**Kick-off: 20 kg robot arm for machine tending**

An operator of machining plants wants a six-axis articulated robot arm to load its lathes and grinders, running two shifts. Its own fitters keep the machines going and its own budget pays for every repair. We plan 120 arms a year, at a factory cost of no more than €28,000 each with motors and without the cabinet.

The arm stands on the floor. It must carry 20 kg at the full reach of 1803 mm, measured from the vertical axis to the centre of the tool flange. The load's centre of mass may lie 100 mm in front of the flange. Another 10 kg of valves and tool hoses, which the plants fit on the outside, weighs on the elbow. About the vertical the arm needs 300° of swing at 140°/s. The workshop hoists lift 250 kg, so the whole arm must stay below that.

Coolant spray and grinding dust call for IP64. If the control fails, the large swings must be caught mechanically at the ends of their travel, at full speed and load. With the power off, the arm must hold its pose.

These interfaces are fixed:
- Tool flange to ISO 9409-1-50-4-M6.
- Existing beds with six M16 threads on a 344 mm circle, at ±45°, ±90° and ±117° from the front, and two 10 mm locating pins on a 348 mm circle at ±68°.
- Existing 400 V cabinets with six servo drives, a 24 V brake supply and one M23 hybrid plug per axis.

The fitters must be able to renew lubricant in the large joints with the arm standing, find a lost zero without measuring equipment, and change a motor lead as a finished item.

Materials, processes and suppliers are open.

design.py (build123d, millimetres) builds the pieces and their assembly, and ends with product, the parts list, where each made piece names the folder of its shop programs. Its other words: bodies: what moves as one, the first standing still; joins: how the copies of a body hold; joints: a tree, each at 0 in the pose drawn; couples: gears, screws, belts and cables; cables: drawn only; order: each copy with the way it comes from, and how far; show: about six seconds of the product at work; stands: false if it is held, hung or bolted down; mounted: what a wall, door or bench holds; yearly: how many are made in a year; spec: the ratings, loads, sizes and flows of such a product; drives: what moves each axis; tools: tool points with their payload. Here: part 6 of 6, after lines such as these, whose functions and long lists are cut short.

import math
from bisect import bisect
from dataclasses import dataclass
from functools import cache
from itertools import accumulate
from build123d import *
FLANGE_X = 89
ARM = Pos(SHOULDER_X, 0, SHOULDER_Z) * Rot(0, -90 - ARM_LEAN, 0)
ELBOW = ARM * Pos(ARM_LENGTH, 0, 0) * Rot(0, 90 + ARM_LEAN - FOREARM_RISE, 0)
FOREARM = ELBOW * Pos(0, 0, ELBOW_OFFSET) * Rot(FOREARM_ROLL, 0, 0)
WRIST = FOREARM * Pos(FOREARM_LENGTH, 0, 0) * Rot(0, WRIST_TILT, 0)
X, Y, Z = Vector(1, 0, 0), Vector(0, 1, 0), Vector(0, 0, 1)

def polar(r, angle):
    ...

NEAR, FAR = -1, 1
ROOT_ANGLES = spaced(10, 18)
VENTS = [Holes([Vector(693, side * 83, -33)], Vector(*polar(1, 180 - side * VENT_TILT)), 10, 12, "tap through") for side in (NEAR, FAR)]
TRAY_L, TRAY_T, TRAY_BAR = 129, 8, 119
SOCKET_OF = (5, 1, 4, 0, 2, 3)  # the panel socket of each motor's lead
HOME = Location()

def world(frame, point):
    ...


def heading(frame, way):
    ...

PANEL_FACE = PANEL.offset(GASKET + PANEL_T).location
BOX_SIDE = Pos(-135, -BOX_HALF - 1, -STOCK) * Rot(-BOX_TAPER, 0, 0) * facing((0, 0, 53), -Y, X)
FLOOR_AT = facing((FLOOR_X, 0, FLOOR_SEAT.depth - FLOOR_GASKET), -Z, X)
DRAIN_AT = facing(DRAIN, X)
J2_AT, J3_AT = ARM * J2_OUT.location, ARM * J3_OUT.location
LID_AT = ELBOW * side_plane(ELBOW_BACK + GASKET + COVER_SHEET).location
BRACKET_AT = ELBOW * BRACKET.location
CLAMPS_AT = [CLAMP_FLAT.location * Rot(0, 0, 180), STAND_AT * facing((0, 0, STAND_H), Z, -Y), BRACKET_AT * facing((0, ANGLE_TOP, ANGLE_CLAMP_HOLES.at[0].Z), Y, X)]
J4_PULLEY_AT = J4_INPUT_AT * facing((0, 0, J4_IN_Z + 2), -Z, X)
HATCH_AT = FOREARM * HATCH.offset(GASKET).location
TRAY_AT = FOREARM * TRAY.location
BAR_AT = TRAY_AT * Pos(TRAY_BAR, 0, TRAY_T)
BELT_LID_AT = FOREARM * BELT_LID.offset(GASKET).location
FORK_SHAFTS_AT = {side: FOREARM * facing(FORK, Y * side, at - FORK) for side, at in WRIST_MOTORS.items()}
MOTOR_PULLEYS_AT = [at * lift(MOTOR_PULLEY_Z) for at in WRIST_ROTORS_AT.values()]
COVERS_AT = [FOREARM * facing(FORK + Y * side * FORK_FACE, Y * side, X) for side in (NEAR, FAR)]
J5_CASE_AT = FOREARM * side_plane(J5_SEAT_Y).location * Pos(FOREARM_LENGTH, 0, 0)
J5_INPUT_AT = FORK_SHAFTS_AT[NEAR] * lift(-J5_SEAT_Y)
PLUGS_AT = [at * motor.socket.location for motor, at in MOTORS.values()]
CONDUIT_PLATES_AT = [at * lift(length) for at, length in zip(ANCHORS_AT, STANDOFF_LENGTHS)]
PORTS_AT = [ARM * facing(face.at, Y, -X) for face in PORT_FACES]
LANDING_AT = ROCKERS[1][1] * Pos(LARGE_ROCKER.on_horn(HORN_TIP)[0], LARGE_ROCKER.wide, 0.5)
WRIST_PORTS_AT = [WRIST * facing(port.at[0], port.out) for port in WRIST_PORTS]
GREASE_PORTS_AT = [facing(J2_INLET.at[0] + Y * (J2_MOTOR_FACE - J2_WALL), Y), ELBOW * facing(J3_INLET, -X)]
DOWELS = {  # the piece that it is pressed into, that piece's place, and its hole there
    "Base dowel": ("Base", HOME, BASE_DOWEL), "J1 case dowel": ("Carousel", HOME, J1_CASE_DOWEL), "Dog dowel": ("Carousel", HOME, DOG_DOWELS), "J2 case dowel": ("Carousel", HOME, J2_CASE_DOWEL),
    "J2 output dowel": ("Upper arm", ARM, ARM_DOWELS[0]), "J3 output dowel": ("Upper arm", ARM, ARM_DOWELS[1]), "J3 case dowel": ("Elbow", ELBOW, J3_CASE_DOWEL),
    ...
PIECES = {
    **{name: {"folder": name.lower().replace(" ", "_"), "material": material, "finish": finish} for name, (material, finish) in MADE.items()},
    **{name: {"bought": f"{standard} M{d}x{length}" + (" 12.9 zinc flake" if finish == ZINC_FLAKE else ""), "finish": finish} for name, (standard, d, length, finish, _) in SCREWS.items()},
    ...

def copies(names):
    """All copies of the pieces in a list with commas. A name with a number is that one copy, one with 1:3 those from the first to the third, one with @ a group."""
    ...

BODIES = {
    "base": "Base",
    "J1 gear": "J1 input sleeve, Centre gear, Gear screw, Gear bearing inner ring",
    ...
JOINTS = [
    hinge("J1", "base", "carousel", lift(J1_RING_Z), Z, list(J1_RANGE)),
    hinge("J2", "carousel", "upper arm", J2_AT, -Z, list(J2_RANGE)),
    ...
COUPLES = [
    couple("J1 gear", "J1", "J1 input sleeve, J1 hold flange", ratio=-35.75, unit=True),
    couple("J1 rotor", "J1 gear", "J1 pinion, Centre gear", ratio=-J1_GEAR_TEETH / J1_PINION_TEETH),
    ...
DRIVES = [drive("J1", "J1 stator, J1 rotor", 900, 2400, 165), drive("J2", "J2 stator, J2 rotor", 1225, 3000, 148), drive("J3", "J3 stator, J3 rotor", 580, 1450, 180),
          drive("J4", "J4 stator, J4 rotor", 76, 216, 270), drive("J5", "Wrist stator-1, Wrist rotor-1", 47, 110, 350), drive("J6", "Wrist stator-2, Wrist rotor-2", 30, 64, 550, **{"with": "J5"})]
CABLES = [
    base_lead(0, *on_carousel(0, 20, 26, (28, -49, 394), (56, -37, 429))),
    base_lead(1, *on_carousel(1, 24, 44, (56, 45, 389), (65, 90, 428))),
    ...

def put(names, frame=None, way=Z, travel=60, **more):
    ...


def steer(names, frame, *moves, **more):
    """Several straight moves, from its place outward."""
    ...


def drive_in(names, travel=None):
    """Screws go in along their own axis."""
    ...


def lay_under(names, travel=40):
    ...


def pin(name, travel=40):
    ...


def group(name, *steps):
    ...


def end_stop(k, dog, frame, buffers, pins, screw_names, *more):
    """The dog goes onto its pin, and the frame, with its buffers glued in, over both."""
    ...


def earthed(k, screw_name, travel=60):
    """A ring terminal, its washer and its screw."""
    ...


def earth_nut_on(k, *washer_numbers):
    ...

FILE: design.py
def conduit_end(k, fitting_names):
    at, pair = CONDUIT_PLATES_AT[k - 1], f"{2 * k - 1}:{2 * k}"
    return [put(f"Conduit plate-{k}", at, Z, 120), drive_in(f"Conduit plate screw-{pair}", 120), put(fitting_names, at, Z, 120), drive_in(f"Fitting screw-{pair}", 120)]


def wrist_motor(k, joint):
    """The motor is swung in through the hatch with its pulley and bracket, and hung on its slide."""
    pivot, axis, angle, *moves = MOTOR_WAYS[joint]
    at = MOTOR_PULLEYS_AT[k - 1]
    return [group(f"{joint} motor", put(f"Wrist stator-{k}, Wrist rotor-{k}"), put(f"Wrist motor pulley-{k}", at), drive_in(f"Pulley screw-{k}"), put(f"Motor bracket-{k}", at), drive_in(f"{joint} motor screw", 140)),
            steer(f"@{joint} motor", FOREARM, *moves, turn={"at": list(world(FOREARM, pivot)), "axis": list(heading(FOREARM, axis).normalized()), "angle": angle}),
            put(f"Motor slide-{k}", FOREARM), drive_in(f"Tongue screw-{2 * k - 1}:{2 * k}")]


def wrist_belt(k, joint, before, after):
    """With the slide forward, the belt goes down the fork's arm and over the motor's pulley, and its other end over the pulley in the fork.
    Then the draw screw tightens it, and the slot screws lock the slide."""
    slots = f"{4 * k - 3}:{4 * k}"
    return [*before, put(f"{joint} belt", in_place="threaded"), *after, lay_under(f"Draw washer-{k}", 10), drive_in(f"Draw screw-{k}", 30), lay_under(f"Slot washer-{slots}"), drive_in(f"Slot screw-{slots}")]


def grease_port(k):
    return [put(f"{name}-{k}", GREASE_PORTS_AT[k - 1], Z, 150) for name in ("Grease ring", "Grease screw")]


def input_bearing(k):
    return put(f"Input bearing inner ring-{k}, Input bearing outer ring-{k}", J5_CASE_AT)


MOTOR_WAYS = {"J5": ((507, 18, 57), (16, 31, 70), 86, (-16, -12, -12), (-24, -7, -41), (57, -18, -106)),  # pivot, axis and angle of the swing, then the moves outward
              "J6": ((623, -10, 39), (-29, 31, -96), 97, (-26, 37, -3), (-46, 1, 4), (-71, -15, -6), (-22, 6, -62), (34, 5, -24), (25, -2, -21), (15, -11, -96))}
# Cap screws are of class 12.9, the stainless ones A2-70. The five bright ones of the guard segment bear the J3 stop: they are 12.9 in zinc flake, tightened to 22 kN.
# Those of the J2 and J3 outputs are tightened to 35 and 22 kN, which puts 220 and 195 MPa under their washers
# and holds 6400 and 2600 N m by friction; those of the root to 8 kN, and those of the J5 case to 3.5 kN. Screws go in with thread locker, but for those of the grease and oil ports
# and the earth leads; the earth joints lie on bare patches, under contact grease. Flange sealant goes under the J4 carrier and motor plate, the J4 and J5 cases,
# the wrist housing, the trunnion, the J6 gearbox, the J5 input cap, the motor slides and the countersunk screws.
# Fresh grease drives the old through each reducer: at J1 from the filler to the drain, at J2 and J3 from the inlet behind it to the outlet in the arm's pocket.
# The wrist's mitre gears take 25 g of fluid gear grease through their lower port, with the upper one open.
# The J5 reducer turns too fast for grease: it is half filled with synthetic gear oil through the upper port of its input cap.
# The belts are endless: each is slipped over its pulleys, not threaded, while its motor is loose
# All leads are finished and tested before they are laid, plug first, the thick ones before the thin: the 52 tube, the 40 ports, the 21 hole in the elbow's cover and the 30 sleeve
# each pass a plug beside the leads that lie there. The grommets, conduits, fittings and liners are split, and are closed round them
# To take the elbow's cover off, two plugs, two nuts and the grommet are undone. The J4 belt then comes off over the two sockets.
ORDER = [
    put("Base"), put("Rating plate", BOX_SIDE), pin("Base dowel"), put("Outlet O-ring", HOME), put("Grease ring-3", DRAIN_AT), drive_in("Outlet screw"),
    group("turret", put("Carousel"), put("Tube seal", HOME, -Z, 80), pin("J1 case dowel"),
          group("J1 reducer", put("J1 case, J1 hold flange, J1 input sleeve"), put("J1 O-ring", HOME),
                group("centre gear", put("Centre gear"), put("Gear bearing inner ring, Gear bearing outer ring", HOME)), put("@centre gear", HOME), drive_in("Gear screw"),
                group("tube", put("Cable tube"), put("Tube O-ring", HOME, Z, 160)), put("@tube", HOME, -Z, 190), drive_in("Tube screw")),
          put("@J1 reducer", HOME, -Z, 110), drive_in("J1 case screw"), *end_stop(0, "Stop dog-1", "Stop frame-1", "Stop buffer-1:2", "Dog dowel", "Dog screw"),
          put("Tube V-ring", HOME), put("Filler ring", HOME), put("Filler plug", HOME)),
    put("@turret", HOME), drive_in("Base screw", 200), *earthed(2, "Earth screw-1", 200),
    group("panel", put("Connector panel"), put("Socket O-ring", PANEL_FACE, -Z), put("Panel socket", PANEL_FACE, -Z), put("Socket nut", PANEL_FACE), put("Gland insert", PANEL_FACE, -Z),
          *earthed(1, "Earth stud"), *earth_nut_on(1, 5), *earth_nut_on(3, 8, 7)),
    put("Panel gasket", PANEL_FACE), put("@panel", PANEL_FACE), drive_in("Panel screw"), put("Floor gasket", FLOOR_AT), put("Floor plate", FLOOR_AT), drive_in("Floor screw"),
    group("J1 motor", put("J1 stator, J1 rotor"), put("J1 pinion", HOME, -Z), drive_in("J1 pinion screw")),
    put("J1 motor O-ring", HOME), put("@J1 motor", HOME, Z, 300), drive_in("J1 motor screw", 260),
    group("harness plate", put("Harness plate"), put("Harness grommet", HOME), *earthed(3, "Harness earth screw"), *earth_nut_on(2, 6), put("Long standoff", HOME), drive_in("Standoff screw-1:2")),
    put("Harness post", HOME, Z, 260), put("@harness plate", HOME, Z, 260), drive_in("Harness plate screw", 260), *conduit_end(1, "Conduit elbow, Conduit swivel-1"), put("Motor plug-1", PLUGS_AT[0], Z, 20),
    group("dress plate", put("Dress plate"), put("Hose bush", HOME, -Z)), put("@dress plate", HOME), drive_in("Dress plate screw"), put("Clamp stand", HOME), drive_in("Stand screw"),
    put("Conduit clamp-1", CLAMPS_AT[0]), drive_in("Rim clamp screw", 90), put("Clamp insert", CLAMPS_AT[0], Y, 40), put("Conduit clamp-2", CLAMPS_AT[1]), drive_in("Stand clamp screw", 90),
    pin("J2 case dowel"), group("J2 reducer", put("J2 case, J2 output, J2 crank gear"), put("J2 O-ring", J2_AT, -Z)), put("@J2 reducer", J2_AT), drive_in("J2 case screw"),
    group("segment", put("J2 segment"), pin("Segment dowel")), put("@segment", J2_AT), drive_in("Segment screw"),
    group("J2 motor", put("J2 stator, J2 rotor"), put("J2 motor O-ring", J2_AT, Z, 90), put("J2 pinion", J2_AT), drive_in("J2 pinion screw")),
    put("@J2 motor", J2_AT, -Z, 220), drive_in("J2 motor screw", 200), put("Motor plug-2", PLUGS_AT[1], Z, 20), *grease_port(1),
    group("arm", put("Upper arm"), pin("J2 output dowel"), pin("J3 output dowel"), *(put(f"Conduit fitting-{k}, Conduit swivel-{k + 1}", PORTS_AT[0]) for k in (1, 2)), drive_in("Port screw"),
          *end_stop(1, "Stop dog-2", "Stop frame-2", "Stop buffer-3:4", "J2 dog dowel", "J2 dog screw", put("Landing buffer", LANDING_AT, Y, 20)),
          *end_stop(2, "J3 stop dog", "J3 stop frame", "J3 stop buffer", "J3 dog dowel", "J3 dog screw"),
          put("Arm outlet O-ring", ARM, Y), put("Arm outlet ring", ARM, -Y, 150), drive_in("Arm outlet screw", 150), *earthed(4, "Earth screw-2"),
          drive_in("Arm plug"), drive_in("Arm blanking screw")),
    put("@arm", J2_AT), lay_under("J2 washer", 170), drive_in("J2 output screw", 170),
    group("elbow", put("Elbow"), pin("J3 case dowel"), pin("J4 case dowel"),
          group("J3 reducer", put("J3 case, J3 output, J3 crank gear"), put("J3 O-ring", J3_AT, -Z)), put("@J3 reducer", J3_AT), drive_in("J3 case screw"),
          put("Guard segment", J3_AT), drive_in("Guard screw"), drive_in("Short guard screw"),
          group("J4 reducer", put("J4 case, J4 output, J4 wave generator"), put("J4 pulley", J4_PULLEY_AT), drive_in("J4 pulley screw")),
          put("@J4 reducer", ELBOW, X, 110), drive_in("J4 case screw"), put("J4 carrier", ELBOW, -Z), drive_in("Carrier screw"),
          # The J4 motor is lifted into the slack belt, and set down in the carrier's groove.
          group("J4 motor", put("J4 stator, J4 rotor"), put("J4 motor plate", ELBOW, X), drive_in("J4 motor screw", 140), put("J4 motor pulley", ELBOW, X), put("J4 pulley rim", ELBOW, X), drive_in("J4 rim screw")),
          steer("@J4 motor", ELBOW, (0, 0, 4), (-3, 11, 0), (-20, 0, 0), (0, 150, 0)), put("J4 belt", in_place="threaded"), lay_under("Motor plate washer"), drive_in("Motor plate screw"),
          steer("Wrist plug-1", ELBOW, (-8, 0, 0), (0, 23, 0), (19, 0, 0), (0, 70, 0)),
          group("J3 motor", put("J3 stator, J3 rotor"), put("J3 motor O-ring", J3_AT, Z, 90), put("J3 pinion", J3_AT), drive_in("J3 pinion screw")),
          put("@J3 motor", J3_AT, -Z, 200), drive_in("J3 motor screw", 180), *grease_port(2),
          group("elbow clamp", put("Clamp bracket"), put("Conduit clamp-3", CLAMPS_AT[2]), drive_in("Elbow clamp screw", 90), put("Clamp nut", CLAMPS_AT[2], -Z)),
          put("@elbow clamp", BRACKET_AT), drive_in("Bracket screw")),
    put("@elbow", J3_AT, -Z), lay_under("J3 washer", 160), drive_in("J3 output screw", 160),
    pin("J4 output dowel"), put("Cable sleeve", ELBOW, X, 120), put("J4 output plate", ELBOW, X), drive_in("J4 output screw"), pin("Root dowel"),
    group("forearm", put("Forearm"), *wrist_motor(2, "J6"), *wrist_motor(1, "J5"),
          steer("Wrist plug-3", FOREARM, (-8, 0, 0), (0, 4, -16), (0, 26, -6), (-84, 0, 0), (0, 0, -100)), steer("Wrist plug-2", FOREARM, (0, 0, -8), (-16, 0, 0), (0, -30, 0), (0, 0, -100)),
          group("cable tray", put("Cable tray"), put("Cable liner", BAR_AT), put("Cable clamp", BAR_AT), drive_in("Cable clamp screw")),
          steer("@cable tray", TRAY_AT, (0, 0, 1), (-TRAY_L - 3, 0, 0), (0, 0, -80)), drive_in("Tray screw"),
          # The wave generator comes loose with its reducer. The input is built on it first, so that the bearings are pressed on while its hub stands on the anvil.
          group("J5 reducer", put("J5 case, J5 output"),
                group("J5 input", put("J5 wave generator"), put("J5 input shaft", J5_CASE_AT), drive_in("Input flange screw"),
                      group("input cap", put("J5 input cap"), put("Shaft seal-1", J5_CASE_AT, -Z)), put("@input cap", J5_CASE_AT),
                      input_bearing(1), put("Input spacer-1", J5_CASE_AT), input_bearing(2), put("Input circlip", J5_CASE_AT)),
                put("@J5 input", J5_CASE_AT), drive_in("Input cap screw"), put("Oil screw ring", J5_CASE_AT), drive_in("Oil screw"),
                put("Input spacer-2", J5_CASE_AT), put("Input key", J5_INPUT_AT, X, 20)),
          pin("J5 case dowel", 70), put("@J5 reducer", FOREARM, -Y, 100), drive_in("J5 case screw"),
          *wrist_belt(1, "J5", [put("J5 pulley", J5_CASE_AT)], [put("J5 pulley washer", J5_CASE_AT), drive_in("J5 pulley screw")]),
          group("wrist housing", put("Wrist housing"), pin("J5 output dowel"), pin("Trunnion dowel")),
          steer("@wrist housing", WRIST, (0, 7, 0), (0, 0, 12), (130, 0, 0)), drive_in("J5 output screw", 180), put("Trunnion seal", FOREARM, Y, 80),
          group("cross drive", put("Trunnion"), put("Shaft seal-2", FOREARM, -Y), put("Trunnion bearing inner ring, Trunnion bearing outer ring", FOREARM, -Y, 80),
                group("cross shaft", put("Cross shaft"), put("Cross bearing inner ring-1, Cross bearing outer ring-1", FOREARM, -Y), put("Cross bearing inner ring-2, Cross bearing outer ring-2", FOREARM, Y),
                      put("Pulley spacer", FOREARM, Y), put("Pulley key", FORK_SHAFTS_AT[FAR], X)),
                put("@cross shaft", FOREARM, Y, 90), put("Circlip", FOREARM, Y), put("Gear key", FORK_SHAFTS_AT[FAR], X), put("Mitre gear-1", FOREARM, -Y), drive_in("Mitre screw-1")),
          put("@cross drive", FOREARM, Y, 120), drive_in("Trunnion screw", 100),
          *wrist_belt(2, "J6", [put("Wrist pulley", FOREARM, Y)], [put("Wrist pulley rim", FOREARM, Y), drive_in("Rim screw")]),
          put("Belt lid gasket", BELT_LID_AT), put("Belt lid", BELT_LID_AT), drive_in("Belt lid screw"),
          group("J6 gearbox", put("J6 case, Tool flange, J6 input shaft"), put("Mitre gear-2", WRIST, -X), drive_in("Mitre screw-2")), put("@J6 gearbox", WRIST, X, 100), drive_in("J6 case screw"),
          *(put(f"Wrist grease {name}-{k + 1}", at) for k, at in enumerate(WRIST_PORTS_AT) for name in ("ring", "screw"))),
    put("@forearm", ELBOW, X),
    # The root's washers and screws are swung into their pockets. A ball-ended key reaches them at 20 degrees, and bears the 9 N m that they take.
    *(steer(f"Root {name}-{k + 1}", FOREARM, (rise, 0, 0), (0, *polar(60, angle))) for name, rise in (("washer", 5), ("screw", 25.5)) for k, angle in enumerate(ROOT_ANGLES)),

    group("elbow lid", put("Elbow cover"), put("Standoff", LID_AT, -Z), drive_in("Standoff screw-3:4"), put("Elbow gasket", LID_AT), put("Cover grommet", LID_AT, -Z),
          put("Cover socket", LID_AT), put("Cover socket nut", LID_AT, -Z), put("Motor collar", LID_AT, -Z)),
    put("@elbow lid", ELBOW, Y, 100), drive_in("Elbow cover screw"), put("Angled plug", LID_AT, -Z, 20), *conduit_end(2, "Conduit fitting-3, Conduit swivel-4"), put("Motor plug-3", PLUGS_AT[2], Z, 20),
    *(step for k, name in ((1, "Near"), (2, "Far")) for step in (group(f"{name} cover", put(f"Wrist cover-{k}"), put(f"Cover O-ring-{k}", COVERS_AT[k - 1], -Z)),
                                                                   put(f"@{name} cover", COVERS_AT[k - 1]), drive_in(f"{name} cover screw"))),
    put("Cable tie", in_place="tied"), put("Hatch gasket", HATCH_AT), put("Hatch", HATCH_AT), drive_in("Hatch screw"), drive_in("Drain screw"), drive_in("Blanking screw-1:2"), drive_in("Blanking screw-3:4"),
    *(put(f"Vent plug-{k + 1}", FOREARM, vent.out, 100) for k, vent in enumerate(VENTS)),
]

product = {
    "name": "Six-axis articulated robot arm, 20 kg payload, 1803 mm reach",
    "yearly": 120,
    "pieces": PIECES,
    "bodies": {body: copies(names) for body, names in BODIES.items()},
    "joins": [["Rating plate-1", "Base-1", "glue"], ["Clamp insert-1", "Conduit clamp-1", "clamp"], ["Motor collar-1", "Elbow cover-1", "glue"],
              ["Harness grommet-1", "Harness plate-1", "press"], ["Cover grommet-1", "Elbow cover-1", "press"],
              *([name, f"Panel socket-{k + 1}", "press"] for name, k in zip(copies("Gland insert"), SOCKET_OF[3:])),
              ["Gear bearing inner ring-1", "Centre gear-1", "press"], ["Tube seal-1", "Carousel-1", "press"], ["Tube V-ring-1", "Cable tube-1", "press"],
              ["Trunnion bearing inner ring-1", "Trunnion-1", "press"], ["Trunnion seal-1", "Forearm-1", "press"],
              ["Cross bearing inner ring-1", "Cross shaft-1", "press"], ["Cross bearing inner ring-2", "Cross shaft-1", "press"],
              *([name, "J5 input shaft-1", "press"] for name in copies("Input bearing inner ring")), ["Shaft seal-1", "J5 input cap-1", "press"], ["Shaft seal-2", "Trunnion-1", "press"],
              *([copy, f"{host}-1", "press"] for name, (host, _, _) in DOWELS.items() for copy in copies(name)),
              *([name, frame, "glue"] for names, frame in (("Stop buffer-1:2", "Stop frame-1"), ("Stop buffer-3:4, Landing buffer", "Stop frame-2"), ("J3 stop buffer", "J3 stop frame-1")) for name in copies(names)),
              ["Cable tie-1", "Conduit elbow-1", "tie"], ["Cable tie-2", "Conduit fitting-1", "tie"],
              # Thread locker holds and seals the blanking screws.
              *([name, f"{host}-1", "glue"] for names, host in (("Blanking screw", "Forearm"), ("Arm plug, Arm blanking screw", "Upper arm")) for name in copies(names))],
    "joints": JOINTS,
    "couples": COUPLES,
    "drives": DRIVES,
    "tools": [{"on": "Tool flange-1", "at": list(world(WRIST, X * FLANGE_X)), "payload_kg": 20}],
    # The controller stands in its own cabinet: six servo drives on a 560 V DC link from 3 x 400 V behind a 16 A breaker, and a fused 24 V 10 A supply for the brakes.
    # Each drive feeds one panel socket. From there one hybrid cable carries the motor's three phases and earth, its 24 V brake pair (up to 1 A)
    # and its encoder pair (12 V 0.2 A, digital) to the keyed plug on the motor:
    #   J1 (24 A peak), J2 (28 A peak), J3 (22 A peak): 4 x 2.5 mm2, 14 mm, M23 plugs;  J4 (5 A peak), J5 and J6 (6 A peak): 4 x 0.5 mm2, 9 mm, M15 plugs.
    # The leads of J5 and J6 are parted by a plug and a socket on the elbow's cover. Beyond it they are of a robot cable that bears 360 degrees of twist a metre; they are laid straight
    # at J4's zero, and twist by 180 degrees each way in a metre. The other leads bear 180 degrees a metre.
    # The cables are gripped in the sockets' glands, over the J1 tube, at both ends of each conduit, in the elbow's cover and in the forearm, so that no joint moves them at a plug.
    # The cabinet's stop button cuts the drives (safe torque off) and the brake supply, so that all six brakes close.
    # The cabinet's earth comes to the panel's stud, and a lead takes it on to the base. The motors' earth cores earth carousel, elbow and forearm; a second lead
    # joins the upper arm to the carousel. No paint lies under the terminals. The motors lose their heat through their flanges into the castings.
    "cables": CABLES,
    "order": ORDER,
    "show": [{"move": {"J1": -50, "J2": 55, "J3": 10, "J4": 20, "J5": 20}, "seconds": 1.3}, {"move": {"J2": 30, "J3": -5, "J5": 50}, "seconds": 0.7},
             {"move": {"J1": 70, "J2": 50, "J3": 10, "J5": 25, "J6": 200}, "seconds": 1.4}, {"move": {"J2": 20, "J3": -20, "J4": 130, "J5": -70, "J6": -200}, "seconds": 1.4},
             {"move": {"J1": 0, "J2": 0, "J3": 0, "J4": 0, "J5": 0, "J6": 0}, "seconds": 1.3}],
    "stands": False,
    "mounted": ["Base-1"],
    "spec": {"grams": 220000, "ip": 64, "volts": 400, "loads": [{"on": "Elbow-1", "newtons": 100, "way": [0, 0, -1]}], "mates": [["Tool flange-1", "PCD 50"]]},
}
